We keep getting asked for a pulse hot-melt bonding machine for flexible circuits: it presses the flex tail onto a board, heats it in a pulse, and lets go only once the joint has cooled. The customers are small electronics plants with one operator per machine. I think we can sell about 60 a year if it costs us no more than 30,000 dollars to build. We're a sheet-metal and machining shop, so there's no money for dies, moulds or casting patterns, and all edge finishing is done by hand.

Tails are up to 25 mm wide. Press force has to be adjustable from 30 to 500 N. Normal bonding is at 200 °C, reached in half a second, with settings up to 400 °C. Plan for one joint every 12 s including loading. The machine must line itself up on the joint and repeat to 0.02 mm. Travel is 300 mm side to side, 300 mm front to back and 100 mm up and down, at 300 mm/s level and 100 mm/s vertical. The work and its holder weigh up to 5 kg. Products change several times a day, so swapping the holder mustn't need tools. The operator should see the joint and the temperature curve while working.

It gets 230 V single phase at 16 A and 6 bar air. With everything shut it has to fit a space 950 mm wide, 1,050 deep and 1,850 high, and weigh under 320 kg so that it can be rolled into place. The operator's hands go right where things move and get hot, so guarding has to follow ISO 13855, and I want an emergency stop within reach.

# The design

## What the press and the pulse demand

The worst load is 500 N at the tip, wherever the head reaches on the work holder. The force must close through a short, stiff loop: head, bridge, bed, slide. The cabinet stays out of it. The second hard case is the pulse, which needs hundreds of amperes at a tip that moves on two axes.

## A slide under a bridge

| Choice | Taken | Alternative | Why it loses |
|---|---|---|---|
| Axes | work moves in Y; head in X and Z on a bridge | head moves in all three | Y would push over 29 kg (21 kg carriage, 8 kg beam) instead of about 12, and loading would be under the head |
| Beam | 60 × 180 × 10 tube, skimmed to 58 | 22 × 180 plate of equal mass | twists about ten times as far |
| Drive | ball screws | toothed belt, 100 mm per turn | 530 N would need 530 × 0.1/2π = 8.4 N m, so a gearbox |
| Force | spring and load cell | 40 mm air cylinder | 30 N would need only 0.24 bar, where seal friction rules |

The press line is 217 mm ahead of the beam's middle, so 500 N twists the beam with 108 N m. With a torsion constant of 5.8 × 10⁶ mm⁴, the twist at mid-span is 54,000 × 347/(26,000 × 5.8 × 10⁶) = 0.12 mrad. Each 20 mm column is 82 mm deep behind the beam and, with the head centred, leans less than 0.5 mrad: 72,000 × 430/(69,000 × 0.92 × 10⁶). With the head over the holder's left edge, the left column takes 477/694 of the load and leans about 0.7 mrad.

The bed is 16 mm steel on four corner pads. Counting only the 448 mm left beside its windows, it sags 500 × 688³/(48 × 210,000 × 153,000) = 0.1 mm from front to back. It bends about as much again across.

## Pressing through a spring

The head floats 10 mm on a small guide. A 4 mm wire spring, 18 mm mean diameter with 8 active coils, gives 56 N/mm. The bed's 0.2 mm or so therefore changes the force by only about 11 N. With the float's weight the range is 30 to 590 N. A load cell above the spring reads its force, and a switch stops Z at 9 mm, about 530 N.

Two lap joints level the tip by ±1°, each set by two M4 jacks. Ten degrees of jack rotation moves one end of the 28 mm face 0.04 mm against the other, so levelling takes patience.

## Getting 800 A to a moving tip

The thermode is titanium. Its bar is 4 × 5 mm and 21 mm long between the legs: 1.9 g, needing about 180 J for 180 K. At 0.58 mΩ, 800 A gives 370 W, or 185 J in half a second. Molybdenum has a tenth of the resistivity and would need over three times the current.

A 35 mm² lead loses 0.39 V per metre at 800 A. From the cabinet, two 2 m leads would eat 1.6 V of the 2.5 V available. So the 5.2 kg transformer rides on the X carriage, and only an arch of lead flexes with Z. Air cools the tip under pressure. Two thermocouples are welded to the bar, one for regulation and one for a separate over-temperature limiter.

## Three axes from one kit

All three axes share the layout: milled base, two 15 mm rails, four blocks, a 16 mm screw and a 400 W, 1.27 N m servo. The shop mills the bases itself, which serves the cost aim, and one motor rating suits every drive.

| Axis | Needed | Available |
|---|---|---|
| X, lead 10 | 21 kg × 3 m/s² = 63 N plus friction | 718 N |
| Y, lead 10 | 13 kg with a full 5 kg holder × 3 m/s² = 39 N plus friction | 718 N |
| Z, lead 5 | 530 N, or 0.47 N m | 1,436 N, limited to 680 N downward |

Speeds mean 1,800 rpm on X and Y and 1,200 on Z; 400 W at 1.27 N m is a 3,000 rpm motor. Only Z can fall, so only Z has a brake.

The worst guide block is in Y, pressing at the holder's left edge as far back as the head reaches: 493 N from 150 mm of overhang, 325 N from 130 mm sideways and 125 N direct. That is 943 N against a rating of about 11 kN. Paired angular-contact bearings take the screw thrust.

## Hands near the slide

A light curtain with 14 mm resolution crosses the opening. At 50 ms stopping time ISO 13855 asks for 2,000 × 0.05 = 100 mm. The table's loading position is only 11 mm behind the beams. A safety switch therefore allows Y torque in the first 100 mm only while both start buttons are held. Their rims are 575 mm apart, too far for one forearm. The emergency stop sits between them.

The beams end 36 mm below the hood's edge, enough for a hand to reach over them. A fixed strip of clear polycarbonate, 36 mm deep, hangs from the hood and closes that gap.

The tip stays hot after a stop. The valves' 24 V is taken off ahead of the contactor, so the program keeps the cooling air blowing, and it lifts the head only once the tip is too cool to burn.

## Finding and changing the work

A camera beside the thermode finds the joint; a monitor and a touchscreen stand above the bay. The work holder lifts off two pins with 0.03 mm play in their bushes. The pins are off the diagonal, so it fits one way only. Vacuum reaches the nest through a face seal, with no hose to unplug.

## What the shop makes

| Pieces | Material | Process and what it asks |
|---|---|---|
| Frame | S235 tube, 40 × 3 | sawn and welded; bed pads faced together afterwards |
| Bed | S235, nickel-plated | laser-cut, milled and ground on both sides |
| Cabinet, console, decks | DC01, 1.52 to 3.04 mm | laser, fold and roll; one radius for sharp bends in each gauge, no dies |
| Panel carrying electrics, floor | galvanised DX51D | laser, clinch nuts |
| Bridge, modules, head, holder | 6061-T6, anodised | sawn and milled; dowel holes paired with slots or diamond pins |
| Nest and cheeks | acetal | milled |
| Clear strip under the hood | polycarbonate, 3 mm | sawn, drilled and folded cold |
| Levelling blocks | S235, nickel-plated | milled |
| Electrodes; thermode | gold-plated copper; titanium | milled; thermode face ground last |
| Insulators | phenolic laminate | milled or turned |

A cast bridge would need a pattern, so the cost aim favours stock tube and plate. Motors, screws, guides, optics, controls, locks and casters are bought.

## Cables, assembly and service

Most cables for Z, the head and the transformer climb the left column into a drag chain on the beam. A second chain beside the slide carries vacuum to the table.

1. Weld and coat the frame; fit casters, floor, supplies and the bench-built electrical panel.
2. Bolt on the bed with its columns, then decks and Y.
3. Fit the table, beam, X, Z, transformer and head.
4. Close with side housings, console, hood with its clear strip, display, roof and rear doors.

The electrical panel comes out at the rear, with the doors open and the low service panel off. Short screws without a locking nut or washer are set in medium-strength thread locker.

## Check against the brief

| Target | Verdict |
|---|---|
| 950 × 1,050 × 1,850 mm | met: 850 × 949 × 1,651, drawer and doors shut |
| Under 320 kg | about 275 kg estimated; to be weighed |
| Travel and speed | met: strokes of 300, 300 and 100 mm; 300 and 100 mm/s take 1,800 and 1,200 of the motors' 3,000 rpm |
| 5 kg of work and holder | met: 39 N plus friction of the drive's 718 N, and 943 N of about 11,000 on the worst guide block |
| 30 to 500 N | to be tested: the leads' stiffness counts at 30 N; at 500 N Z has 2.6 mm to spare |
| 25 mm tails | wide enough with a 28 mm face; even heat missed by estimate, so the bar must be reshaped and tested |
| 200 °C in 0.5 s, settings to 400 °C | to be tested |
| 12 s per joint | to be tested; cooling time is uncertain, and the tip must be safe to touch before it lifts |
| Lines itself up on the joint | partly: in position, over 171 mm of width; missed in angle |
| Repeat to 0.02 mm | to be tested, also under load |
| Tool-free change; view of joint and curve | change met; screens fitted and linked to the pulse supply for its measured curve, whose display is still to be programmed; but the view of the joint is missed during pressing, as the camera sees it only before and after; a second, small camera aimed at the tip must show it in between, and its place, its bracket and a free network port have still to be worked out |
| 230 V, 16 A; 6 bar | met at 230 V: 3,400 W is 14.8 A, and the axes stand still during a pulse; air is regulated on board |
| ISO 13855, emergency stop | stop fitted; stopping time and the rest of the guarding to be tested; guarding missed at the tip, which stays hot after a stop: a clear, heatproof shield round it, open only below, must keep fingers off while it presses, and its room between nozzle, leads and work has still to be worked out |
| 30,000 dollars | not costed; stock tube, shared axes and no dies serve it, but parts and shop hours must be priced for 60 a year before release |

Trade-offs I accept or must settle:

- The camera sits 129 mm beside the thermode, so only 171 mm of width can be both seen and pressed. Nothing corrects a flex laid at an angle. A motorised turntable under the work holder must square the joint to the thermode, its height and cost still to be worked out; it can't straighten a flex on its board. For the buyer: do all joints lie within 171 mm?
- At full force Z has 2.6 mm of travel left. With a nest and anvil 2 mm lower it would have only 0.6 mm: the give of bed and bridge would take more than half of that, and a spring 5 % too soft would use up the rest. So this nest is 34 mm high, and a lower one needs packing up. The turntable will lift it further. The float gains nothing: 500 N takes (500 − 30)/56 = 8.4 mm of it, and its switch stops Z at 9. Below (500 − 30)/9 = 52 N/mm, about 7 % too soft, a spring never reaches 500 N, so each one's rate is measured before it goes in.
- The bar's hottest spot may reach an estimated 300 °C at a 200 °C setting, and 540 °C at 400 °C. Its section must be reshaped until the face heats evenly, which will take trial blades. Whether the bar stays straight under 500 N when that hot is to be tested. The weld area for the second thermocouple is tight.
- The console top is at 615 mm and its underside at 503, which is low and leaves no room for a seated operator's thighs. A taller frame must raise it, within the 1,850 − 1,651 = 199 mm left; how far depends on whether the operator sits or stands, which we have to ask the buyer.
- Hand-dressing the cabinet edges adds an estimated 1,200 dollars.
- Two cables run near cut edges, and the float foot is thin behind two screw heads: 34 − 28 − 4.75 = 1.25 mm. Rubber edging must cover both cut edges, and the foot must reach 2 mm further back.

The model that follows doesn't have the shield, the edging, the turntable, the taller frame, the deeper float foot, the second camera or the reshaped bar yet. It can't be released without the first five; the second camera and the bar can be settled on the first machine, but must be before any is sold.

design.py (build123d, millimetres) builds the pieces and their assembly, and ends with product, the parts list, where each made piece names the folder of its shop programs. Its other words: bodies: what moves as one, the first standing still; joins: how the copies of a body hold; joints: a tree, each at 0 in the pose drawn; stops: copies that meet at the end of a range; couples: gears, screws, belts and cables; springs: their two ends; cables: drawn only; order: each copy with the way it comes from, and how far; show: about six seconds of the product at work; yearly: how many are made in a year; spec: the ratings, loads, sizes and flows of such a product; drives: what moves each axis; tools: tool points with their payload. Part 1 of 6:

FILE: design.py
"""Pulse-heat hot-melt bonding machine: three ball-screw axes and a floating thermode in a sheet steel cabinet."""

from collections import defaultdict
from contextlib import contextmanager
from itertools import count
from math import atan2, copysign, cos, degrees, dist, radians, sin, tan

from build123d import *


UP, DOWN, LEFT, RIGHT, FRONT, BACK = (0, 0, 1), (0, 0, -1), (-1, 0, 0), (1, 0, 0), (0, -1, 0), (0, 1, 0)

# Stock and standard holes
SHEET, PANEL, HEAVY, PLATE = 1.52, 2.66, 3.04, 12.7
BEND_R = {SHEET: 1.6, PANEL: 3.2, HEAVY: 3.2}
FOLD = SHEET + BEND_R[SHEET]
WELD_GAP = 0.1
EDGE_BREAK = 0.3  # x 45 degrees, ground before coating on the cabinet's cut edges that a hand meets
PITCH = {3: 0.5, 4: 0.7, 5: 0.8, 6: 1, 8: 1.25, 10: 1.5, 12: 1.75}
CLEAR = {3: 3.4, 4: 4.5, 5: 5.5, 6: 6.6, 8: 9, 10: 11}
CAP_HEAD = {3: 5.5, 4: 7, 5: 8.5, 6: 10, 8: 13, 10: 16}  # ISO 4762
CLINCH = {3: 4.2, 4: 5.4, 5: 6.4, 6: 8.7}  # holes for self-clinching nuts
RIVET_HOLE, RIVET_L, RIVET_SLEEVE = {4: 6, 5: 7, 6: 9}, {4: 9.5, 5: 11, 6: 13}, 4.5  # flush rivet nuts, as set
DOWEL_SEAT = {6: 5.98, 8: 7.98, 12: 11.98}  # reamed for an m6 pin or bush, 0.01 to 0.035 tight
DOWEL_IN, DOWEL_HOLE = 10, 13  # a dowel's half, and the blind hole for it
DOWEL_SLOT = (8, 6)  # H7 across; along the line of two dowels it takes up the scatter of their distance
DIAMOND_D, DIAMOND_W, DIAMOND_LAND = 5.98, 5, 1.5  # a diamond dowel's head; in a blind 6 H7 hole it takes up 0.04 each way
DIAMOND_L, DIAMOND_IN, DIAMOND_HOLE = 16, 7, 9.4  # it lies shut in between two blind holes
BUTTON_HOLE = 22.3  # IEC 60947-5-1
GROMMET_HOLE, GROMMET_SLOT, LEAD_IN = 14, 7, 0.5  # a lead with its plug on is laid in through the slot

# Cabinet
WIDTH, HEIGHT = 850, 1575
DEPTH = 740
SIDE_T, SKIRT_Z, SHOULDER_Z, SET_BACK, TOP_R = 50, 90, 1024.5, 200, 50
INNER = WIDTH / 2 - SIDE_T
SHOULDER_CUT, SHOULDER_R = 35.5, 35
WINDOW_Y, WINDOW_TOP, REVEAL_SCREW = (50, 690), 975, (13, 445)
HOOD_SCREW_Y = (80, 175)
ROOF_SCREW_Y, ROOF_SCREW_Z = (310, 680), 1557
CURTAIN_Y, CURTAIN_Z, CURTAIN_PITCH, CURTAIN_L, CURTAIN_SLOT = 11, 798, 350, 364, (4, 330)  # the beams cross ahead of decks, cover and table
HOOD_LIP, LOWER_WINDOW_Z = 22, (160, 530)
HOOD_EDGE, CLEAR_STRIP, CLEAR_STRIP_SCREW_X = 10, (742, 3, 14), (-330, -110, 110, 330)  # the strip's length, thickness and reach under the hood

# Frame and bed
BED_Z, BED_T = 615, 16
PAD_T = 11.5  # faced in one plane once the frame is welded
TUBE, TUBE_WALL, TUBE_R = 40, 3, 4
FRAME_Y, KNEE_Y = (2, 716), 147
LEG_X, FRAME_MID = INNER - TUBE / 2, sum(FRAME_Y) / 2
LEG_Z = (SKIRT_Z + PLATE, BED_Z - BED_T - PAD_T)
RAIL_Z = (LEG_Z[0] + TUBE / 2, LEG_Z[1] - TUBE / 2)
LEG_L, SIDE_RAIL_L, CROSS_RAIL_L = LEG_Z[1] - LEG_Z[0], FRAME_Y[1] - FRAME_Y[0] - 2 * TUBE, 2 * (INNER - TUBE)
SIDE_SCREW_Y, FLOOR_SCREW_Y = (100, 618), (282, 436)
LEG_SCREW_Z, CONSOLE_BOLT_Z = (274, 470), (530, 572)
POST_Z, POST_IN, POST_FOOT = (LEG_Z[0] + TUBE + PANEL, LEG_Z[1] - TUBE), 305, 20  # the backplate's posts
SILL_Z, LEG_TAB_Z, LEG_TAB = LEG_Z[0] + 5, (165, 440), (4.5, 20)
KNEE_SCREW_X, KNEE_SCREW_DROP = (-273, -91, 91, 273), 10
KNEE_X, KNEE_BACK_X, KNEE_BOTTOM = 326, 303, 80
CASTER_X, CASTER_IN = 370, 63
PAD, BED_SCREW_X, BED_SCREW_IN = 60, 345, 13
BED_CLAMP_HOLES = [(x, y) for x in (-250, 250) for y in (110, 560)]  # for lifting eyes

# Console and drawer
CONSOLE_W, CONSOLE_D, CONSOLE_H, CONSOLE_R, LEDGE_W = 732, 175, 112, 60, 24
CONSOLE_SCREWS = [(-356, -12), (356, -12), (-356, -55), (356, -55), (-298, -161), (0, -161), (298, -161)]
START_X, START_Y = 302, -82
CONSOLE_BEARER_L = 570
DRAWER_W, DRAWER_H, DRAWER_Z, DRAWER_SCREW_X = 510, 42, -94, (-226, -76, 76, 226)
TRAY_W, TRAY_D, TRAY_H, TRAY_Z = 490, 290, 34, -110
TRAY_FRONT, PULL_HOLE = -174, (112, 14)
SLIDE_T, SLIDE_L, SLIDE_Y, SLIDE_SCREWS, DRAWER_TRAVEL = 12.7, 250, -25, (-80, 80), 170

# Display panel, from its middle
DISPLAY_Z, DISPLAY_H, DISPLAY_D, DISPLAY_SCREWS, DISPLAY_SCREW_IN = 1264, 472, 25, (-205, 175), 15
DISPLAY_LIFT, DISPLAY_NOTCH = 1.5, 20
MONITOR, MONITOR_WINDOW, MONITOR_CASE = (-155, -4), (372, 190), (396, 214, 28)
TOUCH, RECESS, RECESS_D, TOUCH_CASE = (196, 2), (270, 178), 36, (245, 157, 34)
TOUCH_BACK = 30
VESA, BRIDGE_W, BRIDGE_SPAN, STUD_X, STUD_Y, STUD_FLANGE = 100, 130, 222, 45, 126, 0.8  # VESA 100
BUTTON_X, BUTTON_Y, PLUG_AT = (88, 160, 232, 304), -163, (358, 206)
CLEAR_DOOR, HINGE_X, HINGE_Y, LOCK_X = (266, 174, 5), 341, 63, 88
HINGE_SIZE, HINGE_T, HINGE_HOLE_X, HINGE_HOLE_Y = 30, 5, 20, 7
LOCK_SCREW_Y, BARREL_Y, CAM_DEPTH = 40, -22, 22.5
DOOR_STOP, DOOR_STOP_Y, BUFFER = (12, 18), 27, (8, 3)
BEACON_AT, BEACON_BASE_H = (298, 300), 36

DOOR_W, DOOR_H, DOOR_D, DOOR_Z, DOOR_HINGE_Y, DOOR_LOCK_X = 372, 1358, 20, 868, 500, -145
STILE_W, STILE_L, STILE_HOLE_Y = 20, 1300, (156, 179, 195)
TIE_Z, TIE_H, TIE_D, TIE_SCREW_Y, TIE_SCREW_Z = 870, 50, 26, 703, (882, 906)
ISOLATOR_X, ISOLATOR_Z, ISOLATOR_SHAFT = 250, 893, 6  # IEC 60204-1 asks 600 to 1900 above the floor
DOOR_SWITCH_X, DOOR_SWITCH, DOOR_SWITCH_IN = 100, (28, 20, 13), 14
SERVICE_Z, SERVICE_TOP, FAN_Y, FAN_HOLES = 166, 186, 580, 105
INLET_AT, REGULATOR_AT, BULKHEAD_AT = (-295, 0), (180, -14), (300, 0)
BACKPLATE_W, BACKPLATE_H, BACKPLATE_SCREW_X, BACKPLATE_SCREW_Y = 650, 394, 315, (-160, 0, 160)
BACKPLATE_Z = sum(POST_Z) / 2
DUCTS = {"field": (0, 182, 600), "signal": (0, 27, 600), "mains": (-120, -5, 360), "power": (0, -178, 600)}  # x, y, length
DUCT_SCREW_IN = 50
DIN_AT, DIN_L, DIN_SCREW_X = [(-155, 110), (155, 110), (-85, -80)], 300, 142
TERMINAL_PITCH = 7
SERVO_X, SERVO_Y, SERVO_SCREW_Y = (170, 225, 280), -78, 74
DRIVE_SOCKETS = {"mains": -50, "motor": -30, "torque off": -10, "encoder": 10, "limits": 30, "control": 50}
FILTER_AT, FILTER_SCREW_Y, FILTER_TERMINAL_Y, FILTER_H = (-280, -80), 52, 34, 42
BOARD_AT, BOARD_SIZE, BOARD_HOLES, BOARD_HOLE_D, BOARD_LIFT = (105, -80), (60, 80, 1.6), (25, 35), 3.2, 10
BOARD_TERMINALS = {"supply": (-12, 32), "signal": (12, 32), "brake": (12, -32)}
EARTH_AT, DOOR_EARTH_AT, DISPLAY_EARTH_AT, ROOF_EARTH_AT, BED_EARTH_AT = (-240, 0), (130, 450), (330, 160), (200, 560), (80, 655)
LINER_EARTH_Y, LINER_EARTH_Z, HOOD_EARTH_AT, CONSOLE_EARTH_AT, FRAME_EARTH_Z = (645, 260), 1000, (300, 1013), (292, -40), 420
BEARER_W, STRAP_Y, STRAP_Z, STRAP_SIZE, STRAP_SCREW_Y = 120, 579, (920, 1060), (48, 26), 32
SUPPLY_AT, SUPPLY_SIZE, SUPPLY_SCREWS = (-150, 332), (260, 220, 190), (140, 80)
COMPUTER_AT, COMPUTER_SIZE, COMPUTER_SCREWS = (165, 312), (220, 180, 80), (120, 60)

# Work bay
DECK_H, DECK_X, DECK_Y = 40 + SHEET, (110.5, 369), (25, 630)
DECK_SCREWS = [(134, 50), (346, 50), (346, 322), (134, 590)]
SPARE_HOLES = [(182, 336), (182, 375), (222, 406), (258, 406), (289, 427), (343, 427), (289, 367), (343, 367)]
COVER_W, COVER_H, COVER_LIP, CLEAT_X, COVER_POST = 220, 65 + SHEET, 10, 96, (75, 601)
CABLE_WAY_X, CABLE_WAY_Y, CABLE_WAY_R = (120, 330), (636, 674), 8
COLUMN_X, COLUMN_T, COLUMN_Y, COLUMN_KNEE = 347, 20, (470, 620), (94, 260)
COLUMN_SCREW_Y, COLUMN_DOWEL_Y = (485, 545, 605), (515, 575)
BEAM_L, BEAM_H, BEAM_Y, BEAM_Z, BEAM_SCREW_Z = 730, 180, 480, 1045, (-60, 60)
BEAM_TUBE, BEAM_WALL, BEAM_SKIM = 60, 10, 1  # the tube is milled flat at front and rear
BEAM_D, BEAM_WEB = BEAM_TUBE - 2 * BEAM_SKIM, BEAM_WALL - BEAM_SKIM
CASE_W, CASE_H, CASE_D, CASE_Y, CASE_Z, CASE_SCREWS = 103, 144, 88, 531, 743, (41, 63)
CASE_LIP, CASE_LIP_SCREW = 18, -12
CASE_EAR_Y, CASE_EAR_Z = (25, 70), 81
CONTROLLER_X, CONTROLLER_GLASS_Y, GAUGE_GLASS_Y = -5, 20, 5
VALVE_AT, VALVE_SCREW_Y = (530, 684), 34
GAUGE_AT, GAUGE_W, GAUGE_H, GAUGE_Z, GAUGE_SCREWS = (-244, 382), 55, 80, 56, [(-18, 22), (18, 22)]
LAMP_AT, MAGNET, AMPLIFIER_X, AMPLIFIER_SCREW_X = (-319, 379), (40, 8), 272, 40
Y_CHAIN_AT, CHAIN_SCREW, CHAIN_END, CHAIN_END_T, CHAIN_TINE, Y_ARM_SCREW_X = (-175, 105), 12, 10, 2, 10, -137
X_CHAIN = dict(height=26, width=58, radius=45, fixed=180, moving=90, pitch=30)

# Screw modules: x along the screw from the idle end, z from the underside
AXIS_Z, BASE_W, BASE_T, RIB_H, RIB_OUT, CHANNEL = 31, 170, 10, 23, 62, 63
LONG, SHORT, RATED_TORQUE, PEAK_TORQUE = 300, 100, 1.27, 3.8
LIMIT, OVERRUN, HOME = 2, 8, 24  # beyond each end of the stroke a limit trips, then the rubber stops meet; home lies inside it
NUT_START, BEARING_PAST, BASE_PAST = 62 + OVERRUN, 94 + 2 * OVERRUN, 182 + 2 * OVERRUN
HOLD_X, HOLD_Y = {LONG: (60, 185, 310, 470), SHORT: (57, 170)}, 77
BASE_DOWEL_X, BASE_DOWEL_Y = {LONG: (75, 455), SHORT: (75, 200)}, -75
GUIDE_Y, GUIDE_START, GUIDE_PAST, GUIDE_PITCH, GUIDE_W, GUIDE_H = 50, 35, 160, 60, 15, 28  # size 15 profile rail
RUNNER_X, RUNNER_HOLES, RUNNER_W = (6, 82), 26, 34
DATUM_EDGE, SADDLE_EDGE_X = 3, (-12, 100)  # shoulders: one for each rail, and one under the saddle for the master rail's blocks
SADDLE_X, SADDLE_Z, SADDLE_T = (-26, 114), RIB_H + GUIDE_H, 12
HOUSING_X, HOUSING, HOUSING_HOLES, NUT_D, NUT_PCD = (-24, 24), (60, 40), (12, 23), 28, 38  # DIN 69051 flange nut
BLOCK_TOP, BLOCK_SCREW_Y, END_BLOCK_L, BEARING_BLOCK_L, IDLE_SEAT, THRUST_SEAT = 19, 21.5, 20, 24, 26, 28
BLOCK_SCREW_X, BLOCK_DOWEL_X, BUMPER_Y, BUMPER_D, BUMPER_L, BUMPER_STUD = (6.5, 13.5), 5.5, 21.5, 15, 8, 6
CAP_HOLES, CAP_GAP = 26, 0.3  # the outer rings stand proud, so that the cap clamps them
MOTOR_PLATE_T, MOTOR_PILOT, MOTOR_PCD, PLATE_SCREW_Y, PLATE_DOWEL_Y, PLATE_SCREW_Z = 12, 50, 70, 41, 54, 12  # 60 mm servo flange
DOG_X, DOG_D, DOG_L, SENSOR_SCREW_X = 44, 12, 32, 12
COUPLING_IN, COUPLING_SCREWS = 36, [(6.5, 11, 4), (27.5, 11, 4)]
Y_START, X_SHIFT, Z_SHIFT = 28, 220, 34
GUARDED_FROM, TABLE_SWITCH_X, TABLE_SWITCH_SCREW_Y, TABLE_SWITCH_T = 100, 97, (16, 30), 10  # the saddle uncovers the switch this far into Y
Z_MODULE_X, Z_MODULE_Z, Z_ON_SADDLE = 60, 918, 29
X_SADDLE_END, TRANSFORMER_AT, TRANSFORMER_HOLES = -174, (-120, -14), (40, 62)
CHAIN_ARM_X, CHAIN_ARM_SCREWS = -113, (14, 73)
HEAD_ON_SADDLE, HEAD_DOWELS = (-50, 76), [(-14, 76), (44, -50)]

# Carriage and fixture
CARRIAGE, CARRIAGE_Y, CARRIAGE_Z, RISER_H = (286, 300, 12), 172, 685, 7
Y_CHAIN = dict(height=16, width=40, radius=(CARRIAGE_Z + CARRIAGE[2] - CHAIN_END_T - BED_Z - DECK_H) / 2, fixed=180, moving=80, pitch=20)
CARRIAGE_SCREW_X, CARRIAGE_SCREW_Y, CARRIAGE_DOWEL_Y = 124, (-80, 20), -30
FIXTURE_W, FIXTURE_D, FIXTURE_T, CARRIER_T = 260, 270, 16, 12
FIXTURE_SCREWS, PIN_AT = (70, 110), [(-120, -118), (120, 100)]  # the rear pin stands off the diagonal, so the carrier goes on one way only
PIN_D, PIN_LAND, PIN_H, JIG_BUSH = 7.99, (1.7, 2.3), 9, (8.02, 12, 10)  # g6 in DIN 179 F7; so short a land can't jam at any tilt
NEST_TURN, NEST_AT, NEST, CHEEK_T, CHEEK_H, CHEEK_FRONT = 10, (-6, 16), (194, 62, 34), 22, 63, -121
NEST_R, NEST_SCREW_X, CHEEK_SCREW_Y, SUCTION_X, SUCTION_Y = 12, 70, (-100, -30), (22, 35, 48), 7
NEST_SEAM_X, NEST_SEAM_D = (-80, 65), 0.5
ANVIL, ANVIL_AT, ANVIL_GAP, ANVIL_SEAT = (36, 12), (20, -11), 1, 3  # stands on the carrier, flush with the nest, with air all round
CORNER, CORNER_SCREW_X = (36, 15, 38), 9
VACUUM_X, VACUUM_Z, TEE = -95, 9, (23, 14, 23)
VACUUM_Y, VACUUM_W, SEAL_SPAN, SEAL_CORD, SEAL_GROOVE = 110, 7, 14, 2, (2.9, 1.55)  # squeezed 22 %
PORT_RING, PORT_SEAT = (5, 1.5), (7.9, 1.2)  # squeezed 20 % by the carrier's weight
HANDLE_D, HANDLE_SPAN, HANDLE_OUT, HANDLE_RISE, HANDLE_R = 10, 180, 22, 28, 15
STRIP_T, STRIP_L, STRIP_SCREW_Y = 5, 210, 60

# Head: x and y from the axis of the stack, z above the floor
HEAD_X, HEAD_Y = 21, 292
TIP_Z, ELECTRODE_Z, INSULATOR_Z, SHOE_Z, PITCH_Z, ROLL_Z, FOOT_Z = 782, 800, 852, 855, 875, 905, 914
STACK, TILT_GAP, PIVOT_HOLE, LAP_X, LAP_Y, SHOE_T = 40, 0.35, 5.3, -8, -8, 12.5
ROLL_JACKS, PITCH_JACKS, JACK_L, KEY_HOLE = [(-14, 4.5), (14, 4.5)], [(0, -16), (0, 16)], 6, 3.4
ELECTRODE_X, ELECTRODE_W, ELECTRODE_SCREW_Y, BROW_Z, LUG_Z = 10, 18, 13, 832, 842
BUSH_SEAT, BUSH_FLANGE, FLAT_WASHER, CUPPED_WASHER = 4, 2, (4.3, 9, 0.8), (4.3, 9, 1)
THERMODE_W, THERMODE_FACE, THERMODE_T, THERMODE_H, THERMODE_SCREW_Z = 36, 28, 5, 44, (809, 820)
THERMODE_BAR, JUNCTION_X = 4, 3  # 20 mm2: 800 A heat it to 200 C in 0.5 s
THERMODE_LEG, THERMODE_WINDOW, THERMODE_WAIST = 3.5, 13, (11, 22)
THERMODE_CORNER, THERMODE_RELIEF = 2, 0.8  # reliefs in the bar's ends make up for the heat that the legs draw from them
FOOT_W, FOOT_T, FOOT_Y = 86, 18, (-24, 34)
HEAD_PLATE_X, HEAD_PLATE_Y, HEAD_PLATE_Z, HEAD_PLATE_T = (-46, 160), 50, (918, 1122), 12
FLOAT, FLOAT_W, FLOAT_T, FLOAT_BLOCK_Z, FLOAT_RAIL_Z = 10, 44, 12, 975, (945, 985, 1025)
YOKE_Z, YOKE_T, CELL_H, SEAT_T, HEAD_SCREW_X, HANGER_SCREW_Y, FLOAT_HOLES = 1040, 17, 30, 10, 14, 12, 25
SPRING = dict(wire=4, outer=22, active_coils=8, free_length=58.2, fitted_length=58)  # 56 N/mm; with the float's weight 30 to 590 N
NOZZLE_D, NOZZLE_AT, NOZZLE_TOP, NOZZLE_DROP, NOZZLE_TIP, NOZZLE_R, NOZZLE_AIM = 4, (-27, -15), 880, 85, 13, 10, 30
ELBOW_RISE, ELBOW_LEG, PLUG_X, PLUG_Z, PLUG_SIZE = 6, 17, (48, 68), 1005, (16, 20, 8)
FLOAT_SWITCH, FLOAT_TRIP = (15, 1030), 9  # stops Z at 530 N, before the float goes solid
TRIP_OFFSET, DOG_WASHERS = 5.8, 2  # a screw head on washers passes 2 from the switch, and trips it this far short of its centre
HEAVY_LEAD, CLIP_R, CLIP_REACH, CLIP_TAB, FLOAT_CLIP_Z = 10, 7, 13, 1.6, 1002  # the 800 A leads and their cushioned clips
CORE_TOP, CORE_FACE, BRACKET_X, BRACKET_Y, BRACKET_W, BRACKET_SCREW_X = 52, 58, (-64, -6), 45, 14, (-40, -20)  # on the transformer
OPTICS_X, RING_Z, RING_D, RING_H, POST_X, POST_D, POST_L = 129, 841, 132, 22, 51, 8, 85
LENS_Z, LENS_D, OPTICS_T = 866, 58, 14
LEAD_Y, LEAD_SCREW_X = 40, (0, 110)
LEAD_X = {"air": -32, "float switch": 28, "regulator": PLUG_X[0], "limiter": PLUG_X[1], "load cell": 88, "camera": 124, "light": 146}
CAMERA_Z, CAMERA, CAMERA_SCREW_Z = 975, 44, (988, 1008)


# ---------------------------------------------------------------- features

def both(value):
    return (-value, value)


def grid(xs, ys, zs):
    """Every point that the coordinates give; each is one number or several."""
    xs, ys, zs = (v if isinstance(v, (tuple, list, range)) else (v,) for v in (xs, ys, zs))
    return [(x, y, z) for x in xs for y in ys for z in zs]


def level(points, z):
    return [(x, y, z) for x, y in points]


def around(centres, offsets):
    return [tuple(Vector(c) + Vector(o)) for c in centres for o in offsets]


def on_circle(pcd):
    """Coordinates of four holes at 45 degrees on a pitch circle."""
    return both(pcd / 2 * cos(radians(45)))


def block(xs, ys, zs, r=0, mode=Mode.ADD):
    """A rectangle, with corner radius r, extruded along z."""
    (x0, x1), (y0, y1), (z0, z1) = sorted(xs), sorted(ys), sorted(zs)
    with BuildSketch(Plane.XY.offset(z0)) as plan:
        with Locations(((x0 + x1) / 2, (y0 + y1) / 2)):
            RectangleRounded(x1 - x0, y1 - y0, r) if r else Rectangle(x1 - x0, y1 - y0)
    extrude(plan.sketch, z1 - z0, mode=mode)


def pocket(xs, ys, zs, r=0):
    block(xs, ys, zs, r, Mode.SUBTRACT)


def windows(size, points, depth, r=0, way=DOWN, across=RIGHT):
    """Rectangular openings, size[0] along across, cut from the points along way."""
    with BuildSketch(*[Plane(p, across, way) for p in points]) as openings:
        RectangleRounded(size[0], size[1], r) if r else Rectangle(size[0], size[1])
    extrude(openings.sketch, depth, dir=way, mode=Mode.SUBTRACT)


def boss(d, points, way, length, mode=Mode.ADD):
    with Locations(*[Plane(p, z_dir=way) for p in points]):
        Cylinder(d / 2, length, align=(Align.CENTER, Align.CENTER, Align.MIN), mode=mode)


def drill(d, points, way, depth):
    boss(d, points, way, depth, Mode.SUBTRACT)


def tap(d, points, way, depth):
    """Blind threads, with the tap drill three pitches deeper."""
    drill(d, points, way, depth)
    drill(round(d - PITCH[d], 1), points, way, depth + 3 * PITCH[d])


def counterbore(d, points, way, depth, sunk=None):
    drill(CLEAR[d], points, way, depth)
    drill(CAP_HEAD[d] + 1, points, way, sunk or d + 0.5)


def countersink(d, mouth, points, way, depth):
    drill(d, points, way, depth)
    with Locations(*[Plane(p, z_dir=way) for p in points]):
        Cone(mouth / 2, d / 2, (mouth - d) / 2, align=(Align.CENTER, Align.CENTER, Align.MIN), mode=Mode.SUBTRACT)


def seat(d, points, way, depth):
    """A hole with its lead-in."""
    countersink(d, d + 2 * LEAD_IN, points, way, depth)


def hole_and_slot(points, way, depth):
    """For two dowels: a reamed hole for the first, and for the second a slot that points at it."""
    first, second = points
    drill(DOWEL_SLOT[1], [first], way, depth)
    with BuildSketch(Plane(second, Vector(second) - Vector(first), way)) as slot:
        SlotOverall(*DOWEL_SLOT)
    extrude(slot.sketch, depth, dir=way, mode=Mode.SUBTRACT)


def dowel_seats(points, way, depth):
    """Press seats: right through for a round dowel, blind for a diamond one."""
    first, second = points
    drill(DOWEL_SEAT[6], [first], way, depth)
    drill(DOWEL_SEAT[6], [second], way, DIAMOND_IN)


def dowel_holes(points, way):
    """Blind reamed holes that go over a round and a diamond dowel."""
    for point, depth in zip(points, (DOWEL_HOLE, DIAMOND_HOLE)):
        drill(6, [point], way, depth)


def rivet_holes(d, points, way):
    """For flush rivet nuts in a tube's wall."""
    seat(RIVET_HOLE[d], points, way, TUBE_WALL)


def rounded_path(corners):
    """Lines and tangent arcs through corners (point, radius); call it inside BuildLine."""
    here = corners[0][0]
    for (before, _), (corner, r), (after, _) in zip(corners, corners[1:], corners[2:]):
        into, out = (corner - before).normalized(), (after - corner).normalized()
        half = radians(into.get_angle(out)) / 2
        start = corner - into * r * tan(half)
        Line(here, start)
        here = corner + out * r * tan(half)
        if r:
            ThreePointArc(start, corner + (out - into).normalized() * r * (1 / cos(half) - 1), here)
    Line(here, corners[-1][0])


def outline(plane, corners):
    """A closed sketch through corners (u, v) or (u, v, radius); the first is sharp."""
    with BuildSketch(plane) as shape:
        with BuildLine():
            rounded_path([(Vector(c[:2]), c[2] if len(c) > 2 else 0) for c in [*corners, corners[0]]])
        make_face()
    return shape.sketch


def prism(plane, corners, length, mode=Mode.ADD):
    extrude(outline(plane, corners), length, dir=plane.z_dir, mode=mode)


def turned(corners, axis=Axis.Z):
    """A profile of (radius, place along the axis) revolved about z or x."""
    plane = Plane.XZ if axis == Axis.Z else Plane.YX
    revolve(outline(plane, corners), axis)


def beside(path, by):
    """The path moved to its right by a distance, with its radii to suit."""
    points, moved = [Vector(c[:2]) for c in path], []
    ways = [(b - a).normalized() for a, b in zip(points, points[1:])]
    for corner, point, into, out in zip(path, points, ways[:1] + ways, ways + ways[-1:]):
        point += (into + out).cross(Vector(UP)) * by / (1 + into.dot(out))
        moved.append((point.X, point.Y, *(r + (by if into.cross(out).Z > 0 else -by) for r in corner[2:])))
    return moved


def folded(plane, path, width, t=SHEET):
    """Sheet bent along a path; the metal lies to its right."""
    prism(plane, path + beside(path, t)[::-1], width)


def flange(a, b, inward, way, height, t=SHEET):
    """A square flange whose outer corner runs from a to b."""
    plane = Plane(a, inward, Vector(inward).cross(Vector(way)))
    run, fold = (Vector(b) - Vector(a)).dot(plane.z_dir), t + BEND_R[t]
    folded(plane.offset(min(run, 0)), [(fold + 1, 0), (0, 0, fold), (0, height)], abs(run), t)


def pan(w, h, depth):
    """A face at z = 0 with four flanges folded down."""
    x, y = w / 2 - FOLD, h / 2 - FOLD
    block(both(x), both(y), (-SHEET, 0))
    for s in both(1):
        flange((s * w / 2, -y, 0), (s * w / 2, y, 0), (-s, 0, 0), DOWN, depth)
        flange((-x, s * h / 2, 0), (x, s * h / 2, 0), (0, -s, 0), DOWN, depth)


def box_tube(plane, w, h, wall, r, length):
    with BuildSketch(plane) as section:
        RectangleRounded(w, h, r)
        RectangleRounded(w - 2 * wall, h - 2 * wall, r - wall, mode=Mode.SUBTRACT)
    extrude(section.sketch, length)


def hexagon(across, z0, z1, mode=Mode.ADD):
    with BuildSketch(Plane.XY.offset(z0)) as section:
        RegularPolygon(across / 2, 6, major_radius=False)
    extrude(section.sketch, z1 - z0, mode=mode)


def mirrored(piece):
    with BuildPart() as p:
        add(piece)
        mirror(about=Plane.YZ, mode=Mode.REPLACE)
    return p.part


# ---------------------------------------------------------------- frame and bed

def make_frame_leg():
    with BuildPart() as p:
        box_tube(Plane.XY, TUBE, TUBE, TUBE_WALL, TUBE_R, LEG_L)
        rivet_holes(4, grid(0, -TUBE / 2, [z - LEG_Z[0] for z in (SERVICE_Z, *LEG_SCREW_Z)]), BACK)
        rivet_holes(6, grid(0, -TUBE / 2, [z - LEG_Z[0] for z in CONSOLE_BOLT_Z]), BACK)
    return p.part


def make_side_rail():
    with BuildPart() as p:
        box_tube(Plane.XZ.offset(-SIDE_RAIL_L / 2), TUBE, TUBE, TUBE_WALL, TUBE_R, SIDE_RAIL_L)
        for s, d in ((1, CLEAR[6]), (-1, CAP_HEAD[6] + 3)):  # the screw's head passes the inner wall
            drill(d, grid(s * TUBE / 2, [y - FRAME_MID for y in SIDE_SCREW_Y], 0), (-s, 0, 0), TUBE_WALL)
        rivet_holes(5, grid(0, [y - FRAME_MID for y in FLOOR_SCREW_Y], TUBE / 2), DOWN)
    return p.part


def make_cross_rail():
    with BuildPart() as p:
        box_tube(Plane.YZ.offset(-CROSS_RAIL_L / 2), TUBE, TUBE, TUBE_WALL, TUBE_R, CROSS_RAIL_L)
    return p.part


def make_panel_rail():
    with BuildPart() as p:
        add(make_cross_rail())
        rivet_holes(4, grid(KNEE_SCREW_X, -TUBE / 2, -KNEE_SCREW_DROP), BACK)
    return p.part


def make_foot_plate():
    with BuildPart() as p:
        block(both(TUBE), (-CASTER_IN, TUBE), (0, PLATE), 3)
        drill(12, [(0, 0, 0)], UP, PLATE)
    return p.part


def make_bed_pad():
    with BuildPart() as p:
        block(both(PAD / 2), (-BED_SCREW_IN, PAD - BED_SCREW_IN), (0, PAD_T), 3)
        drill(10, [(0, 0, 0)], UP, PAD_T)
    return p.part


BED_SCREWS = [(x, y) for y in (FRAME_Y[0] + BED_SCREW_IN, FRAME_Y[1] - BED_SCREW_IN) for x in both(BED_SCREW_X)]
DECK_POSTS = [(s * x, y) for s in both(1) for x, y in DECK_SCREWS]
CLEAT_Y, CLEAT_SCREW = DECK_Y[0] + SHEET, 18
TABLE_SWITCH_AT = (TABLE_SWITCH_X, Y_START + NUT_START + SADDLE_X[0] + GUARDED_FROM)
TABLE_SWITCH_POSTS = around([TABLE_SWITCH_AT], grid(0, TABLE_SWITCH_SCREW_Y, 0))


def make_bed():
    """Top face at z = 0."""
    with BuildPart() as p:
        block(both(INNER - 1), FRAME_Y, (-BED_T, 0), 3)
        for s in both(1):  # cable ways and lightening windows
            pocket([s * x for x in CABLE_WAY_X], CABLE_WAY_Y, (-BED_T, 0), CABLE_WAY_R)
            pocket((s * 160, s * 310), (170, 450), (-BED_T, 0), 20)
        drill(8, level(BED_CLAMP_HOLES, 0), DOWN, BED_T)
        counterbore(10, level(BED_SCREWS, 0), DOWN, BED_T)
        drill(CLEAR[8], grid(both(COLUMN_X), COLUMN_SCREW_Y, 0), DOWN, BED_T)
        for x in both(COLUMN_X):
            dowel_seats(grid(x, COLUMN_DOWEL_Y, 0), DOWN, BED_T)
        drill(DOWEL_SEAT[6], grid(-BASE_DOWEL_Y, [Y_START + x for x in BASE_DOWEL_X[LONG]], 0), DOWN, BED_T)
        drill(5, grid(both(HOLD_Y), [Y_START + x for x in HOLD_X[LONG]], 0) + grid(both(CLEAT_X), CLEAT_Y + CLEAT_SCREW, 0), DOWN, BED_T)
        drill(4, level([*DECK_POSTS, BED_EARTH_AT], 0) + grid(both(COVER_POST[0]), COVER_POST[1], 0) + TABLE_SWITCH_POSTS, DOWN, BED_T)
    return p.part


FLOOR_FRONT = KNEE_Y + TUBE + 10
FLOOR_THREADS = (around([SUPPLY_AT], grid(both(SUPPLY_SCREWS[0]), both(SUPPLY_SCREWS[1]), 0))
                 + around([COMPUTER_AT], grid(both(COMPUTER_SCREWS[0]), both(COMPUTER_SCREWS[1]), 0)))


def make_cabinet_floor():
    with BuildPart() as p:
        block(both(INNER - 3), (FLOOR_FRONT + PANEL + BEND_R[PANEL] + 2, FRAME_Y[1] - 1), (-PANEL, 0), 3)
        block(both(INNER - TUBE - 5), (FLOOR_FRONT + PANEL + BEND_R[PANEL], FRAME_MID), (-PANEL, 0))
        flange((-INNER + TUBE + 5, FLOOR_FRONT, 0), (INNER - TUBE - 5, FLOOR_FRONT, 0), BACK, DOWN, 16, PANEL)
        windows((TUBE + 12, TUBE + 12), grid(both(LEG_X), FRAME_Y[1] - TUBE / 2, 0), PANEL, 3)
        drill(CLEAR[5], grid(both(LEG_X), FLOOR_SCREW_Y, 0), DOWN, PANEL)
        drill(CLINCH[5], FLOOR_THREADS, DOWN, PANEL)
    return p.part


DUCT_SCREWS = [(x + end, y, 0) for x, y, length in DUCTS.values() for end in both(length / 2 - DUCT_SCREW_IN)]
DIN_SCREWS = around(DIN_AT, grid(both(DIN_SCREW_X), 0, 0))
DEVICE_SCREWS = around(grid(SERVO_X, SERVO_Y, 0), grid(0, both(SERVO_SCREW_Y), 0)) + around([FILTER_AT], grid(0, both(FILTER_SCREW_Y), 0))
BOARD_SCREWS = around([BOARD_AT], grid(both(BOARD_HOLES[0]), both(BOARD_HOLES[1]), 0))
BACKPLATE_SCREWS = grid(both(BACKPLATE_SCREW_X), BACKPLATE_SCREW_Y, 0)


def make_backplate():
    with BuildPart() as p:
        block(both(BACKPLATE_W / 2), both(BACKPLATE_H / 2), (-PANEL, 0), 5)
        drill(CLEAR[5], BACKPLATE_SCREWS, DOWN, PANEL)
        drill(CLINCH[4], DUCT_SCREWS + DIN_SCREWS + DEVICE_SCREWS, DOWN, PANEL)
        drill(CLINCH[3], BOARD_SCREWS, DOWN, PANEL)
    return p.part


def make_panel_post():  # between the side rails, so that the backplate stands behind the doors and comes out through them
    z, toe, r = (POST_Z[1] - POST_Z[0]) / 2, -10, PANEL + BEND_R[PANEL]
    with BuildPart() as p:
        folded(Plane.YZ.offset(POST_IN), [(toe, z), (POST_FOOT, z, r), (POST_FOOT, -z, r), (toe, -z)], INNER - 3 - POST_IN, PANEL)
        drill(CLEAR[5], [(LEG_X, 0, z)], DOWN, 2 * z)
        drill(CLINCH[5], grid(BACKPLATE_SCREW_X, POST_FOOT, BACKPLATE_SCREW_Y), FRONT, PANEL)
    return p.part


def make_cable_bearer():  # hangs under the upper side rails; the looms are tied to its slots
    with BuildPart() as p:
        folded(Plane.YZ.offset(3 - INNER), [(-BEARER_W / 2, -15), (-BEARER_W / 2, 0, FOLD), (BEARER_W / 2, 0, FOLD), (BEARER_W / 2, -15)], 2 * INNER - 6)
        windows((4, 10), grid(range(-320, 321, 40), both(35), 0), SHEET, 1)
        drill(CLEAR[5], grid(both(LEG_X), 0, 0), DOWN, SHEET)
    return p.part


def make_cable_strap():  # holds the loom to the left column
    y, h, toe, r = STRAP_SIZE[0] / 2, STRAP_SIZE[1], STRAP_SCREW_Y + 6, BEND_R[SHEET]
    with BuildPart() as p:
        folded(Plane.XY.offset(-8), [(0, -toe), (0, -y, FOLD), (h, -y, r), (h, y, r), (0, y, FOLD), (0, toe)], 16)
        drill(CLEAR[4], grid(0, both(STRAP_SCREW_Y), 0), RIGHT, SHEET)
    return p.part


# ---------------------------------------------------------------- side housings: the same seven pieces left and right

FRONT_RIM = [(0, SKIRT_Z), (0, SHOULDER_Z - SHOULDER_CUT, SHOULDER_R), (SHOULDER_CUT, SHOULDER_Z, SHOULDER_R), (SET_BACK, SHOULDER_Z)]
TOP_RIM = [(SET_BACK, SHOULDER_Z - SHEET), (SET_BACK, HEIGHT, TOP_R), (DEPTH, HEIGHT)]
SLOPE, SLOPE_IN = (SHOULDER_CUT / 2, SHOULDER_Z - SHOULDER_CUT / 2), (0, cos(radians(45)), -sin(radians(45)))
LINER_NUTS = ([(SET_BACK + DISPLAY_SCREW_IN, DISPLAY_Z + v) for v in DISPLAY_SCREWS] + [(y, ROOF_SCREW_Z) for y in ROOF_SCREW_Y]
              + [(TIE_SCREW_Y, z) for z in TIE_SCREW_Z])
RIM_HINGE_Z = [DOOR_Z + a + b for a in both(DOOR_HINGE_Y) for b in both(HINGE_HOLE_Y)]


def side_plate(bottom):
    rear = DEPTH + SHEET - HEAVY
    prism(Plane.YZ.offset(-SHEET / 2), beside([(0, bottom), *FRONT_RIM[1:], TOP_RIM[1], (rear, HEIGHT), (rear, bottom)], SHEET + WELD_GAP), SHEET)


def make_side_skin():
    with BuildPart() as p:
        side_plate(SKIRT_Z)
    return p.part


def make_side_liner():
    x = -SHEET / 2
    with BuildPart() as p:
        side_plate(SILL_Z)
        for (y0, y1), (z0, z1) in ((WINDOW_Y, (BED_Z, WINDOW_TOP)), (WINDOW_Y, LOWER_WINDOW_Z), ((SET_BACK + 50, WINDOW_Y[1]), (1025, 1525))):
            windows((y1 - y0, z1 - z0), [(x, (y0 + y1) / 2, (z0 + z1) / 2)], SHEET, BEND_R[SHEET], RIGHT, BACK)
        windows(CURTAIN_SLOT, [(x, CURTAIN_Y, CURTAIN_Z)], SHEET, 1.5, RIGHT, BACK)
        drill(4, grid(x, LINER_EARTH_Y, LINER_EARTH_Z), RIGHT, SHEET)
        drill(CLEAR[4], around([(x, CURTAIN_Y, CURTAIN_Z)], grid(0, 0, both(CURTAIN_PITCH / 2))), RIGHT, SHEET)
        drill(CLINCH[4], [(x, y, z) for y, z in LINER_NUTS], RIGHT, SHEET)
        drill(CLINCH[6], grid(x, SIDE_SCREW_Y, RAIL_Z), RIGHT, SHEET)
    return p.part


def make_front_rim():
    with BuildPart() as p:
        folded(Plane.YZ.offset(-SIDE_T / 2), FRONT_RIM, SIDE_T)
        drill(CLINCH[4], grid(0, HOOD_SCREW_Y, SHOULDER_Z), DOWN, SHEET)
        drill(CLINCH[4], [(0, *SLOPE)], SLOPE_IN, SHEET)
    return p.part


def make_top_rim():
    with BuildPart() as p:
        folded(Plane.YZ.offset(-SIDE_T / 2), TOP_RIM, SIDE_T)
    return p.part


def make_rear_rim():  # carries a door
    with BuildPart() as p:
        block(both(SIDE_T / 2), both(HEAVY / 2), (SKIRT_Z, HEIGHT - SHEET))
        drill(CLINCH[5], grid(HINGE_HOLE_X - SIDE_T / 2, -HEAVY / 2, RIM_HINGE_Z), BACK, HEAVY)
    return p.part


def make_side_sill():  # closes the housing's underside
    x = SIDE_T / 2 - SHEET
    with BuildPart() as p:
        block(both(x), (SHEET + WELD_GAP, DEPTH - HEAVY - WELD_GAP), (0, SHEET))
        windows((3, 155), grid(both(x), [DEPTH / 2 + 178 * (k - 1.5) for k in range(4)], SHEET), SHEET, 1)  # gaps between the stitch welds
    return p.part


def make_bay_reveal():
    width, r = SIDE_T - 2 * SHEET, BEND_R[SHEET]
    with BuildPart() as p:
        folded(Plane.YZ.offset(-width / 2), [(WINDOW_Y[0], WINDOW_TOP - BED_Z), (WINDOW_Y[0], 0, r), (WINDOW_Y[1], 0, r), (WINDOW_Y[1], WINDOW_TOP - BED_Z)], width)
        drill(CLINCH[5], grid(both(REVEAL_SCREW[0]), REVEAL_SCREW[1], 0), DOWN, SHEET)  # one piece serves left and right
    return p.part


# ---------------------------------------------------------------- hood, roof and display

HOOD_SLOPE = tuple(Vector(0, *SLOPE) - Vector(SLOPE_IN) * SHEET)[1:]


def rear_lip(x, y, z, height):  # stiffens a top's free rear edge
    pocket(both(x), (y - FOLD, y), (z - SHEET, z))
    windows((2, 2 * FOLD + 2), grid(both(x + 1), y, z), SHEET)
    flange((-x, y, z), (x, y, z), FRONT, DOWN, height)


def make_hood():
    edge, x = HOOD_EDGE, INNER + SIDE_T / 2
    with BuildPart() as p:
        path = [(edge, SHOULDER_Z - SHOULDER_CUT + edge), (SHOULDER_CUT, SHOULDER_Z, SHOULDER_R - 2), (SET_BACK - 0.5, SHOULDER_Z)]
        folded(Plane.YZ.offset(1 - WIDTH / 2), beside(path, -SHEET), WIDTH - 2)
        fillet(p.edges().filter_by(lambda e: abs(e.length - SHEET) < 0.01).group_by(Axis.Y)[0], 6)
        rear_lip(INNER - 5, SET_BACK - 0.5, SHOULDER_Z + SHEET, HOOD_LIP)
        drill(4, [(HOOD_EARTH_AT[0], SET_BACK, HOOD_EARTH_AT[1])], FRONT, FOLD)
        drill(CLEAR[4], grid(both(x), HOOD_SCREW_Y, SHOULDER_Z), UP, SHEET)
        drill(CLEAR[4], grid((*both(x), *CLEAR_STRIP_SCREW_X), *HOOD_SLOPE), SLOPE_IN, SHEET)
    return p.part


def make_clear_strip():  # closes the gap between the hood's edge and the uppermost beam
    length, t, reach = CLEAR_STRIP
    low, edge = CURTAIN_Z + CURTAIN_SLOT[1] / 2, SHOULDER_Z - SHOULDER_CUT + HOOD_EDGE
    with BuildPart() as p:
        folded(Plane.YZ.offset(-length / 2), [(HOOD_EDGE, low), (HOOD_EDGE, edge, 3 * t), (HOOD_EDGE + reach, edge + reach)], length, t)
        drill(CLEAR[4], grid(CLEAR_STRIP_SCREW_X, *SLOPE), SLOPE_IN, t)
    return p.part


def make_roof():
    """Top face at z = 0."""
    brow, ear = DISPLAY_Z + DISPLAY_H / 2 + 2 - HEIGHT, (ROOF_SCREW_Y[0] - 30, ROOF_SCREW_Y[1] + 30)
    with BuildPart() as p:
        folded(Plane.YZ.offset(1 - INNER), [(SET_BACK + 15, brow), (SET_BACK, brow, FOLD), (SET_BACK, 0, TOP_R), (DEPTH, 0, FOLD), (DEPTH, -25)], 2 * INNER - 2)
        for s in both(1):
            pocket((s * (INNER - FOLD), s * INNER), ear, (-SHEET, 0))
            windows((2 * FOLD + 2, 2), grid(s * INNER, (ear[0] - 1, ear[1] + 1), 0), SHEET)
            flange((s * INNER, ear[0], 0), (s * INNER, ear[1], 0), (-s, 0, 0), DOWN, 28)
        drill(CLEAR[4], grid(-INNER, ROOF_SCREW_Y, ROOF_SCREW_Z - HEIGHT), RIGHT, 2 * INNER)
        drill(BUTTON_HOLE, level([BEACON_AT], 0), DOWN, SHEET)
        drill(4, level([ROOF_EARTH_AT], 0), DOWN, SHEET)
    return p.part


STUDS = around([MONITOR, TOUCH], grid(both(STUD_X), both(STUD_Y), 0))
SCREEN_HINGES = grid(HINGE_X, [TOUCH[1] + y for y in both(HINGE_Y)], 0)


def make_display_panel():
    """It hangs by two hooks on screw heads in the liners; the two screws below are reached from the bay."""
    (low, high), hook = DISPLAY_SCREWS, CAP_HEAD[4] + 0.5
    with BuildPart() as p:
        pan(2 * INNER, DISPLAY_H, DISPLAY_D)
        windows(MONITOR_WINDOW, level([MONITOR], 0), SHEET, 1)
        windows(RECESS, level([TOUCH], 0), SHEET, 1)
        drill(BUTTON_HOLE, grid(BUTTON_X, BUTTON_Y, 0), DOWN, SHEET)
        drill(12, level([PLUG_AT], 0), DOWN, SHEET)
        drill(CLINCH[5], around(SCREEN_HINGES, grid(HINGE_HOLE_X, both(HINGE_HOLE_Y), 0)), DOWN, SHEET)
        drill(CLEAR[4], [(-INNER, low, -DISPLAY_SCREW_IN)], RIGHT, 2 * INNER)
        drill(hook, [(-INNER, high, -DISPLAY_SCREW_IN)], RIGHT, 2 * INNER)
        pocket(both(INNER), (high - DISPLAY_LIFT - hook / 2, high), (-DISPLAY_D, hook / 2 - DISPLAY_SCREW_IN))
        pocket(both(INNER), (high, high - DISPLAY_LIFT + hook / 2), (-DISPLAY_D, -DISPLAY_SCREW_IN))
        windows((2 * FOLD, 2 * DISPLAY_NOTCH), grid(both(INNER), -DISPLAY_H / 2, 0), DISPLAY_D)
    return p.part


def make_screen_recess():
    """Its floor at z = 0; the slot in the left wall takes the lock's cam."""
    with BuildPart() as p:
        pan(RECESS[0] + 2 * SHEET, RECESS[1] + 2 * SHEET, RECESS_D)
        windows((TOUCH_CASE[0] + 1, TOUCH_CASE[1] + 1), [(0, 0, 0)], SHEET, 2)
        windows((64, 7), [(-RECESS[0] / 2, -BARREL_Y, CAM_DEPTH + 3 - SHEET - RECESS_D)], SHEET, 1, LEFT, BACK)
    return p.part


def make_door_stop():
    """x = 0 on the recess's left wall."""
    w, y = DOOR_STOP[0], DOOR_STOP[1] / 2
    with BuildPart() as p:
        prism(Plane.XY.offset(-PANEL), [(0, -y), (w, -y, 2), (w, y, 2), (0, y)], PANEL)
    return p.part


def screen_bridge(depth):
    """A hat-shaped strap, feet at z = 0, that carries a screen by its VESA holes."""
    y, toe, r = BRIDGE_SPAN / 2, STUD_Y + 10, BEND_R[SHEET]
    with BuildPart() as p:
        folded(Plane.YZ.offset(-BRIDGE_W / 2), [(-toe, 0), (-y, 0, FOLD), (-y, -depth, r), (y, -depth, r), (y, 0, FOLD), (toe, 0)], BRIDGE_W)
        drill(CLEAR[4], grid(both(STUD_X), both(STUD_Y), 0), DOWN, SHEET)
        drill(CLEAR[4], grid(both(VESA / 2), both(VESA / 2), -depth), DOWN, SHEET)
    return p.part


def make_monitor_bridge():
    return screen_bridge(MONITOR_CASE[2] - STUD_FLANGE)


def make_touchscreen_bridge():
    return screen_bridge(TOUCH_BACK + TOUCH_CASE[2] - SHEET - STUD_FLANGE)


def lock_holes(x, depth):
    windows((23, 67), [(x, 0, 0)], depth, 11)
    drill(CLEAR[4], grid(x, both(LOCK_SCREW_Y), 0), DOWN, depth)


def make_clear_door():
    w, h, t = CLEAR_DOOR
    with BuildPart() as p:
        block(both(w / 2), both(h / 2), (-t, 0), 2)
        lock_holes(LOCK_X - TOUCH[0], t)
        drill(CLEAR[5], around(grid(HINGE_X - TOUCH[0], both(HINGE_Y), 0), grid(-HINGE_HOLE_X, both(HINGE_HOLE_Y), 0)), DOWN, t)
    return p.part

def make_lock_cam():
    with BuildPart() as p:
        block((-9, 34), both(9), (-HEAVY, 0), 8)
        windows((8.2, 8.2), [(0, 0, 0)], HEAVY)
    return p.part


# ---------------------------------------------------------------- console, drawer and lower covers; z = 0 at the bed's top

def console_edge(back):
    x = CONSOLE_W / 2
    return [(x, back), (x, -CONSOLE_D, CONSOLE_R), (-x, -CONSOLE_D, CONSOLE_R), (-x, back)]


def make_console_skirt():
    y, x = FRAME_Y[0], CONSOLE_W / 2
    with BuildPart() as p:
        folded(Plane.XY.offset(-CONSOLE_H), [(INNER - TUBE, y), (x, y, FOLD), *console_edge(y)[1:3], (-x, y, FOLD), (TUBE - INNER, y)], CONSOLE_H - PANEL)
        pocket(both(DRAWER_W / 2 + 1.5), (-CONSOLE_D, SHEET - CONSOLE_D), (-CONSOLE_H, DRAWER_H + 1.5 - CONSOLE_H))
        drill(CLEAR[6], grid(both(LEG_X), y, [z - BED_Z for z in CONSOLE_BOLT_Z]), FRONT, SHEET)
    return p.part


def make_console_ledge():
    with BuildPart() as p:
        prism(Plane.XY.offset(-HEAVY), beside(console_edge(-2), SHEET + WELD_GAP) + beside(console_edge(-2), LEDGE_W)[::-1], HEAVY)
        windows((100, 10), grid(range(-240, 241, 120), -CONSOLE_D, 0), HEAVY, 2)  # gaps between the stitch welds
        windows((7, 75), grid(both(CONSOLE_W / 2), -60, 0), HEAVY, 1.5)
        drill(CLINCH[4], level(CONSOLE_SCREWS, 0), DOWN, HEAVY)
    return p.part


def make_console_clamp():  # presses the skirt's flange on the leg right up to its bend
    y = (CONSOLE_BOLT_Z[1] - CONSOLE_BOLT_Z[0]) / 2
    with BuildPart() as p:
        block((-15, CONSOLE_W / 2 - FOLD - 0.3 - LEG_X), both(y + 20), (0, HEAVY), 2)
        drill(CLEAR[6], grid(0, both(y), 0), UP, HEAVY)
    return p.part


def make_console_top():
    with BuildPart() as p:
        prism(Plane.XY.offset(-PANEL), console_edge(FRAME_Y[0] - 0.5), PANEL)
        drill(CLEAR[4], level(CONSOLE_SCREWS, 0), DOWN, PANEL)
        drill(BUTTON_HOLE, grid((-START_X, 0, START_X), START_Y, 0), DOWN, PANEL)
    return p.part


GAP_Z = LEG_Z[1] + PAD_T / 2
CONSOLE_BEARER_SCREWS = grid(KNEE_SCREW_X, FRAME_Y[0], RAIL_Z[1] - KNEE_SCREW_DROP - BED_Z)


def make_console_bearer():  # on the frame's front rail; it carries the top's rear edge
    y, foot = FRAME_Y[0], RAIL_Z[1] - TUBE / 2 - BED_Z
    with BuildPart() as p:
        folded(Plane.YZ.offset(-CONSOLE_BEARER_L / 2), [(y - LEDGE_W, -PANEL), (y, -PANEL, PANEL + BEND_R[PANEL]), (y, foot)], CONSOLE_BEARER_L, PANEL)
        drill(CLEAR[4], CONSOLE_BEARER_SCREWS, FRONT, PANEL)
        drill(GROMMET_HOLE, [(0, y, GAP_Z - BED_Z)], FRONT, PANEL)
    return p.part


def make_right_slide_hanger():  # closes the console's underside and carries a drawer slide
    x, inset = TRAY_W / 2 + SLIDE_T, SHEET + WELD_GAP
    front, side = inset - CONSOLE_D, CONSOLE_W / 2 - inset
    with BuildPart() as p:
        prism(Plane.XY, [(x + FOLD, -2), (x + FOLD, front), (side, front, CONSOLE_R - inset), (side, -2)], SHEET)
        flange((x, front, 0), (x, -2, 0), RIGHT, UP, 40)
        block((x, x + SHEET), (-2, SLIDE_Y + SLIDE_L / 2), (FOLD + 2, 40))
        drill(CLEAR[4], grid(x, [SLIDE_Y + y for y in SLIDE_SCREWS], CONSOLE_H + DRAWER_Z), RIGHT, SHEET)
        drill(4, level([CONSOLE_EARTH_AT], 0), UP, SHEET)
    return p.part


def make_left_slide_hanger():
    return mirrored(make_right_slide_hanger())


def make_drawer_tray():  # drawn bottom up
    z, middle = TRAY_Z - DRAWER_Z, TRAY_FRONT + TRAY_D / 2
    with BuildPart() as p:
        pan(TRAY_W, TRAY_D, TRAY_H)
        windows(PULL_HOLE, [(0, -TRAY_D / 2, z)], SHEET, 1, BACK)
        drill(CLINCH[4], grid(DRAWER_SCREW_X, -TRAY_D / 2, z), BACK, SHEET)
        drill(GROMMET_HOLE, [(0, TRAY_D / 2, z)], FRONT, SHEET)
        pocket(both(GROMMET_SLOT / 2), (TRAY_D / 2 - SHEET, TRAY_D / 2), (-TRAY_H, z))
        drill(CLEAR[4], grid(-TRAY_W / 2, [SLIDE_Y + y - middle for y in SLIDE_SCREWS], z), RIGHT, TRAY_W)
    return p.part


def make_drawer_front():
    low = -CONSOLE_H - DRAWER_Z
    with BuildPart() as p:
        block(both(DRAWER_W / 2), (low, low + DRAWER_H), (-HEAVY, 0), 3)
        windows((PULL_HOLE[0], PULL_HOLE[1] + 1.5), [(0, 0, 0)], HEAVY, 1)
        drill(CLEAR[4], grid(DRAWER_SCREW_X, 0, 0), DOWN, HEAVY)
    return p.part


def make_right_leg_cover():
    y, back = FRAME_Y[0] - SHEET, (KNEE_BACK_X, KNEE_Y - 2.5)
    tip = Vector(back) + (Vector(back) - Vector(KNEE_X, y)).normalized() * LEG_TAB[0]
    with BuildPart() as p:
        folded(Plane.XY, [(INNER - 1.5, y), (KNEE_X, y, FOLD), back], BED_Z - CONSOLE_H - 1 - SKIRT_Z)
        for z in LEG_TAB_Z:  # these enter the knee panel
            folded(Plane.XY.offset(z - LEG_TAB[1] / 2 - SKIRT_Z), [back, (tip.X, tip.Y)], LEG_TAB[1])
        drill(CLEAR[4], grid(LEG_X, y, [z - SKIRT_Z for z in LEG_SCREW_Z]), BACK, SHEET)
    return p.part


def make_left_leg_cover():
    return mirrored(make_right_leg_cover())


KNEE_SCREWS = grid(KNEE_SCREW_X, [z - KNEE_SCREW_DROP for z in RAIL_Z], 0)


def make_knee_panel():
    with BuildPart() as p:
        block(both(KNEE_X), (SKIRT_Z, LEG_Z[1] - 5), (-SHEET, 0))
        block(both(KNEE_BACK_X - 6), (KNEE_BOTTOM, SKIRT_Z), (-SHEET, 0))
        windows((3.5, LEG_TAB[1] + 2), grid(both(KNEE_BACK_X + 0.5), LEG_TAB_Z, 0), SHEET, 0.5)
        drill(CLEAR[4], KNEE_SCREWS, DOWN, SHEET)
    return p.part


# ---------------------------------------------------------------- rear

FAN_SCREWS, EAR_SCREWS = grid(both(FAN_HOLES / 2), both(FAN_HOLES / 2), 0), grid(both(21), 0, 0)
KNOB_AT, KNOB_SCREWS = (ISOLATOR_X - INNER / 2, DOOR_Z - ISOLATOR_Z, 0), grid(both(18), both(18), 0)  # 48 x 48 front plate, holes 36 x 36
DOOR_SWITCH_AT, DOOR_MAGNET_Z = grid(both(DOOR_SWITCH_X), -DOOR_SWITCH_IN, TIE_H), TIE_Z + TIE_H + DOOR_SWITCH[2] / 2
DOOR_STUDS = ([(DOOR_EARTH_AT[0], y) for y in both(DOOR_EARTH_AT[1])]
              + [(DOOR_SWITCH_X - INNER / 2 + x, y) for x, *_ in EAR_SCREWS for y in both(DOOR_MAGNET_Z - DOOR_Z)])


def make_rear_door():  # one piece serves left and right
    with BuildPart() as p:
        pan(DOOR_W, DOOR_H, DOOR_D)
        lock_holes(DOOR_LOCK_X, SHEET)
        drill(4, level(DOOR_STUDS, 0), DOWN, SHEET)
        drill(CLINCH[5], grid(INNER / 2 - HINGE_HOLE_X, [z - DOOR_Z for z in RIM_HINGE_Z], 0), DOWN, SHEET)
        drill(BUTTON_HOLE, [KNOB_AT], DOWN, SHEET)
        drill(CLINCH[4], around([KNOB_AT], KNOB_SCREWS), DOWN, SHEET)
        windows((88, 5), grid(0, [y + slot for y in both(FAN_Y) for slot in range(-45, 46, 9)], 0), SHEET, 2)  # in by the fan below, out above
        drill(CLEAR[4], around(grid(0, both(FAN_Y), 0), FAN_SCREWS), DOWN, SHEET)
    return p.part


def make_door_stile():  # stiffens the edge where the doors meet
    with BuildPart() as p:
        block((0, STILE_W), both(STILE_L / 2), (0, SHEET))
        windows((3, 192), grid(0, [212 * (k - 2.5) for k in range(6)], SHEET), SHEET, 1)  # gaps between the stitch welds
        drill(3.5, grid(STILE_W / 2, [s * y for s in both(1) for y in STILE_HOLE_Y], 0), UP, SHEET)
    return p.part


def make_rear_tie():  # joins the side housings; the doors close on it and their cams catch behind it
    x, shaft = INNER - FOLD, [(ISOLATOR_X, 0, ISOLATOR_Z - TIE_Z)]
    with BuildPart() as p:
        block(both(x), (-SHEET, 0), (0, TIE_H - FOLD))
        flange((-x, 0, TIE_H), (x, 0, TIE_H), DOWN, FRONT, TIE_D)
        for s in both(1):
            flange((s * INNER, 0, 0), (s * INNER, 0, TIE_H - FOLD), (-s, 0, 0), FRONT, TIE_D)
        drill(CLEAR[4], grid(-INNER, TIE_SCREW_Y - DEPTH + DOOR_D, [z - TIE_Z for z in TIE_SCREW_Z]), RIGHT, 2 * INNER)
        drill(CLINCH[4], around(DOOR_SWITCH_AT, EAR_SCREWS), DOWN, SHEET)
        drill(CLEAR[10], shaft, FRONT, SHEET)
        drill(CLEAR[4], around(shaft, EAR_SCREWS), FRONT, SHEET)
    return p.part


SERVICE_SCREWS = grid(KNEE_SCREW_X, RAIL_Z[0] - KNEE_SCREW_DROP - SERVICE_Z, 0) + grid(both(LEG_X), 0, 0)
